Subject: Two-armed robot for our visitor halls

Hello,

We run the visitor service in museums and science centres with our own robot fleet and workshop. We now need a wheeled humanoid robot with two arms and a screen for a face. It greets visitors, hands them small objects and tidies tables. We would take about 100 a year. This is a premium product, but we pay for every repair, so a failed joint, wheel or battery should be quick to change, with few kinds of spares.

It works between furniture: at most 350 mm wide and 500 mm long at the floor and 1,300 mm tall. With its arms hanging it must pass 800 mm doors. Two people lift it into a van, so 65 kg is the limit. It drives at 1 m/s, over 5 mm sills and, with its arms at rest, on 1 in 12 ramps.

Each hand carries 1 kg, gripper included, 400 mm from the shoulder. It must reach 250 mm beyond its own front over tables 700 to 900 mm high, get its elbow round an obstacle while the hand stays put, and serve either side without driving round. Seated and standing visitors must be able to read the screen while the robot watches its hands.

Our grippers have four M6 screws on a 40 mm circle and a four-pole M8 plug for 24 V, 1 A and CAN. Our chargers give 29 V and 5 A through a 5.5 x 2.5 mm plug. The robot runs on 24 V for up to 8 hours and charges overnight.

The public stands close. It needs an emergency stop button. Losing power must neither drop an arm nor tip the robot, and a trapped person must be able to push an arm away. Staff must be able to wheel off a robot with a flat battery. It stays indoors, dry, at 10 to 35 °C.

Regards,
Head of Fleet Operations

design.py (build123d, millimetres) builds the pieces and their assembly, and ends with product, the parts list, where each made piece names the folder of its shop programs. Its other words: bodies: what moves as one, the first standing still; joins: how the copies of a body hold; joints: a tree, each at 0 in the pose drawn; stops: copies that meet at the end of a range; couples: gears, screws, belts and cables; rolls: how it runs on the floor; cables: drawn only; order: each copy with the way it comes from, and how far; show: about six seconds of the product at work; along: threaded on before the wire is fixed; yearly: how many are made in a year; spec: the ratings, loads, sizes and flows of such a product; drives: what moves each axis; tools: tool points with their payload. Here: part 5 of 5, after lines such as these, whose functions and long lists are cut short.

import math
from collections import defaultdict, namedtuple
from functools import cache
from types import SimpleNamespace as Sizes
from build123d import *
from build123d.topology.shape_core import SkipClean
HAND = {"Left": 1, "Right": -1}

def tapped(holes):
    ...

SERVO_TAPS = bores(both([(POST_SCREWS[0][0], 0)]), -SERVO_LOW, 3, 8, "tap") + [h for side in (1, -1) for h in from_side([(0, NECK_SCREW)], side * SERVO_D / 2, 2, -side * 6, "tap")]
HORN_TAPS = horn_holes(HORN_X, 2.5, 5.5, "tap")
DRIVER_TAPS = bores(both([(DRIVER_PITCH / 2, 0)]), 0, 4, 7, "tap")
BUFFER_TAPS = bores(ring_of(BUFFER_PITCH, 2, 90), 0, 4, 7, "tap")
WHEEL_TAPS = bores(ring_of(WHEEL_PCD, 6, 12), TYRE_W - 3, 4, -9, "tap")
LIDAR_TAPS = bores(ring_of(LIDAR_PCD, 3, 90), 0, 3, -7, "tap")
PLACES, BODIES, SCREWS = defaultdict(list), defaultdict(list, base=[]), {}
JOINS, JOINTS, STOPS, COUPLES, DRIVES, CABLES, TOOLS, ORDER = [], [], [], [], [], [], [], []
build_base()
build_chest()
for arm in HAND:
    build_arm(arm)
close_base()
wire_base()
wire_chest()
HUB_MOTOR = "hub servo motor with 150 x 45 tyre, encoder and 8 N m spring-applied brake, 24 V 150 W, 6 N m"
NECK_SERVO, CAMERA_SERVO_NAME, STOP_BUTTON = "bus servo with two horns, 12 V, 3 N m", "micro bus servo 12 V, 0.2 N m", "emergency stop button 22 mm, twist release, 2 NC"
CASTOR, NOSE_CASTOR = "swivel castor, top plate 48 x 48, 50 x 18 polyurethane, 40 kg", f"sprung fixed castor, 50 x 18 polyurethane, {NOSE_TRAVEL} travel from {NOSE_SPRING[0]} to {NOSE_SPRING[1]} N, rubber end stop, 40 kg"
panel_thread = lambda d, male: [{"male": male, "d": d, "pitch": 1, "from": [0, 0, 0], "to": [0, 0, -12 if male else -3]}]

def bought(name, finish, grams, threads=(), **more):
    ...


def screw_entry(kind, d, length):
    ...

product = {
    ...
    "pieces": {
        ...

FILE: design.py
        "Arm controller": bought("CAN arm controller with stop input and 24 V 9 A electronic fuse, 240 MHz, 1 W", "black plastic", 22),
        "Neck servo case": bought(NECK_SERVO, "black plastic", 76, tapped(SERVO_TAPS)),
        "Neck servo horn": bought(NECK_SERVO, "white paint", 9, tapped(HORN_TAPS)),
        "Screen": bought("9 inch touch screen with cover glass, driver, USB hub and amplifier, 12 V 10 W", "#08090a plastic", 310),
        "Depth camera": bought("USB depth camera module 5 V 2 W", "black plastic", 22),
        "Camera servo case": bought(CAMERA_SERVO_NAME, "black plastic", 8),
        "Camera servo spline": bought(CAMERA_SERVO_NAME, "brass", 1),
        "Loudspeaker": bought("flat mylar loudspeaker, 36 across, 8 ohm, 1 W", "black plastic", 9),
        "Microphone array": bought("USB four-microphone array 5 V 0.5 W", "green", 8),
        "Hub motor stator": bought(HUB_MOTOR, "steel", 850),
        "Hub motor rotor": bought(HUB_MOTOR, "black paint", 1250, tapped(WHEEL_TAPS)),
        "Wheel brake": bought(HUB_MOTOR, "blackened steel", 300),
        "Tyre": bought(HUB_MOTOR, "black rubber", 350, material="rubber"),
        "Castor plate": bought(CASTOR, "zinc steel", 55),
        "Castor fork": bought(CASTOR, "zinc steel", 55),
        "Castor hub": bought(CASTOR, "aluminium", 22),
        "Castor wheel": bought(CASTOR, "black plastic", 18),
        "Nose fork": bought(NOSE_CASTOR, "black paint", 95),
        "Nose axle": bought(NOSE_CASTOR, "steel", 7),
        "Nose wheel": bought(NOSE_CASTOR, "black plastic", 40),
        "Floor light": bought("blue LED strip 24 V 2 W", "#38c8ff plastic", 4),
        "Wheel socket": bought("hub motor socket with plug, 3 poles of 15 A and 6 signal poles, 16 across", "black plastic", 15),
        "Wheel driver": bought("dual hub motor servo driver, CAN, 24 V 2 x 15 A, with logic supply, quick-stop and release inputs and brake outputs", "black anodised aluminium", 260, tapped(DRIVER_TAPS)),
        "Buffer": bought("DC UPS module 24 V 2 A, lithium iron phosphate 25.6 V 0.6 Ah with charger, protection and thermistor, 5 s run-on, fused cell output", "black plastic", 210, tapped(BUFFER_TAPS)),

        "Shunt regulator": bought("shunt regulator with 5 ohm brake resistor, clamps at 30.5 V, 180 W peak", "aluminium", 75),
        "Contactor": bought("DC contactor 24 V coil, two poles of 40 A", "black plastic", 150),
        "Converter": bought("DC-DC converter 24 V to 12 V, 8 A", "aluminium", 110),
        "Base computer": bought("embedded computer, 4 cores, CAN and level-shifted 3.3 V I/O, 12 V 10 W", "black anodised aluminium", 160),
        "Power board spacer": bought("nylon spacer 3.2 x 6 x 5", "white plastic", 0.15, material="PA6"),
        "Foot bush": bought("nylon bush 5 x 6 x 7.5", "white plastic", 0.07, material="PA6"),
        "Seat bush": bought("nylon bush 5 x 6 x 9", "white plastic", 0.09, material="PA6"),
        "Wrist bush": bought("nylon bush 5 x 6 x 8.5", "white plastic", 0.08, material="PA6"),
        "Trunk bush": bought("nylon bush 19 x 20 x 8", "white plastic", 0.3, material="PA6"),
        "Chest bush": bought("nylon bush 19 x 20 x 10", "white plastic", 0.35, material="PA6"),
        "Chassis bush": bought("nylon bush 5 x 6 x 25", "white plastic", 0.25, material="PA6"),
        "Lead bush": bought("nylon bush 2.5 x 3.5 x 3.3", "white plastic", 0.02, material="PA6"),
        "Spine bush": bought("nylon bush 5 x 6 x 12.5", "white plastic", 0.12, material="PA6"),
        "Shoulder bush": bought("nylon bush 5 x 6 x 14.5", "white plastic", 0.14, material="PA6"),
        "Forearm bush": bought("nylon bush 5 x 6 x 7", "white plastic", 0.07, material="PA6"),
        "Battery": bought("lithium iron phosphate battery 25.6 V 30 Ah with protection and thermistor", "#20324a plastic", 7000),
        "Battery pad": bought("adhesive foam strip 110 x 14 x 12", "black rubber", 3, material="foam"),
        "Strap pad": bought("adhesive foam strip 110 x 36 x 3", "black rubber", 2, material="foam"),
        "Ultrasonic sensor": bought("ultrasonic range sensor 12 V", "white plastic", 6),
        "Base camera": bought("USB camera module 5 V 1 W", "black plastic", 6),
        "Lidar": bought("2D lidar 12 V 4 W", "black plastic", 190, tapped(LIDAR_TAPS)),
        "Panel magnet": bought("MAGNET 10x3", "nickel", 1.8),
        "Stop button": bought(STOP_BUTTON, "#d8201c plastic", 45, panel_thread(22, True)),
        "Stop button nut": bought("panel nut M22x1", "black plastic", 2, panel_thread(22, False)),
        "Power switch": bought("panel push button 19 mm, latching, lit, 24 V 5 A", "steel", 20, panel_thread(19, True)),
        "Power switch nut": bought("panel nut M19x1", "nickel", 4, panel_thread(19, False)),
        "Release switch": bought("panel push button 12 mm, latching, 24 V 2 A", "steel", 8, panel_thread(12, True)),
        "Release switch nut": bought("panel nut M12x1", "nickel", 2, panel_thread(12, False)),
        "Charging socket": bought("DC barrel socket, panel 5.5 x 2.5, M12, 29 V 5 A", "black plastic", 6, panel_thread(12, True)),
        "Charging socket nut": bought("panel nut M12x1", "nickel", 2, panel_thread(12, False)),
        **{name: screw_entry(*size) for name, size in SCREWS.items()},
    },
    "bodies": dict(BODIES),
    "joins": JOINS,
    "joints": JOINTS,
    "stops": STOPS,
    "couples": COUPLES,
    "drives": DRIVES,
    "tools": TOOLS,
    "rolls": {"along": [0, -1, 0], "wheels": [["left wheel", "Tyre-1"], ["right wheel", "Tyre-2"], ["left castor wheel", "Castor wheel-1"], ["right castor wheel", "Castor wheel-2"]]},
    # Battery rail, 25.6 V, 30 A fuse on the power board: the charging socket (5 A, by a diode and a 7.5 A fuse), the contactor and, through a 5 A fuse and the power switch, the switched rail.
    # Switched rail, 25.6 V 5 A: converter, floor lights, the buffer's charger, the hold rail through a diode, and the contactor's coil through the first contacts of both stop buttons.
    # Hold rail, 25.6 V 2 A: the wheel driver's logic with both wheel brakes (0.8 A). When the switched rail is lost (power switch, a fuse, the battery's cut-out), the buffer feeds it for 5 s more.
    #   The release switch puts the buffer's cells on it and on the driver's release input: the bridges stay off, the brakes open, and a robot with a flat battery can be pushed for 40 minutes.
    # Wheel rail, 25.6 V 30 A peak, behind the contactor's second pole, held under 30.5 V by the shunt regulator: the wheel driver (2 x 15 A peak) with the hub motors and their encoders.
    #   A diode lets braking joints feed it; braking wheels can't feed the joints.
    # Drive rail, 25.6 V 25 A behind the contactor's first pole; the other 17 motors hang on it:
    #   by a 5 A fuse the waist's drive board, whose free CAN socket takes a 120 ohm plug; by a 20 A fuse and the trunk's power cable the two arm controllers, and the servo converter (12 V 3 A) with neck servo and camera servo.
    #   Each arm controller limits its bus (25.6 V and CAN, from board to board, J1 to J7 and the tool board) to 9 A; wires, pads and bullet plugs bear 11 A. Plus and minus have plugs of opposite gender, and can't be crossed.
    #   Each drive board runs its motor (2.5 A rated, 4 A peak) by a three-pole plug, its brake and the winding's thermistor by a four-pole one, and reads the two encoders.
    #   The tool board makes 5 V for the LED matrix, ends the CAN line, and gives the tool socket CAN and 1.1 A.
    # Logic rail, 12 V 8 A from the converter: base computer with lidar, sonars and base camera; by the trunk's 12 V cable the chest computer with its fan,
    #   and the screen, whose hub and amplifier feed depth camera, microphones and loudspeaker.
    # Data: the base computer's CAN goes over the power board to wheel driver and waist, its Ethernet by the trunk's data cable to the chest computer, which has the arm controllers and the servos' bus.
    # Stop: two buttons, on the base and on the chest's back, are wired in series; the upper one's four cores run in the trunk's data cable and the base computer's lead to the power board.
    #   A button's first contact drops the contactor, so waist, arms and head are dead at once, and the joints' brakes close; they slip at 14 and 5 N m, so a hand can push an arm away.
    #   Its second contact, fed by the switched rail, tells the wheel driver and, at 3.3 V, the base computer; so a loss of power is a stop too. The wheels slow at 0.8 m/s2
    #   into the shunt regulator, so that the robot doesn't tip, and after 1.5 s at most their brakes close. The contactor closes again only when the base computer allows it, by a 3.3 V output and a level shifter on the power board.
    "cables": CABLES,
    "order": ORDER,
    "show": [
        {"move": {"roll": 300, "neck": 10, "camera": 40, "left J1": -55, "left J4": 40, "left J5": 30, "left J7": -90, "right J3": 45, "right J4": -20, "right J7": -90}, "seconds": 1.6},
        {"move": {"waist": 35, "left J1": -85, "left J2": -20, "left J3": 20, "left J4": 20, "left J5": 70, "left J6": -45, "left J7": 90,
                  "right J1": 45, "right J2": 15, "right J3": 70, "right J5": -60, "right J6": 30, "right J7": 80}, "seconds": 1.8},
        {"move": {"waist": -40, "neck": -15, "left J1": -50, "left J4": 60, "right J1": 20, "right J4": 10}, "seconds": 1.6},
        {"move": {"roll": 0, "waist": 0, "neck": 0, "camera": 0, **{f"{hand.lower()} J{k}": 0 for hand in HAND for k in range(1, 8)}}, "seconds": 1.8},
    ],
    "spec": {"size": [None, None, 1180], "grams": 55000, "volts": 24, "run_hours": 8, "mates": [["Tool flange-1", "PCD 40"], ["Tool flange-2", "PCD 40"]]},
}
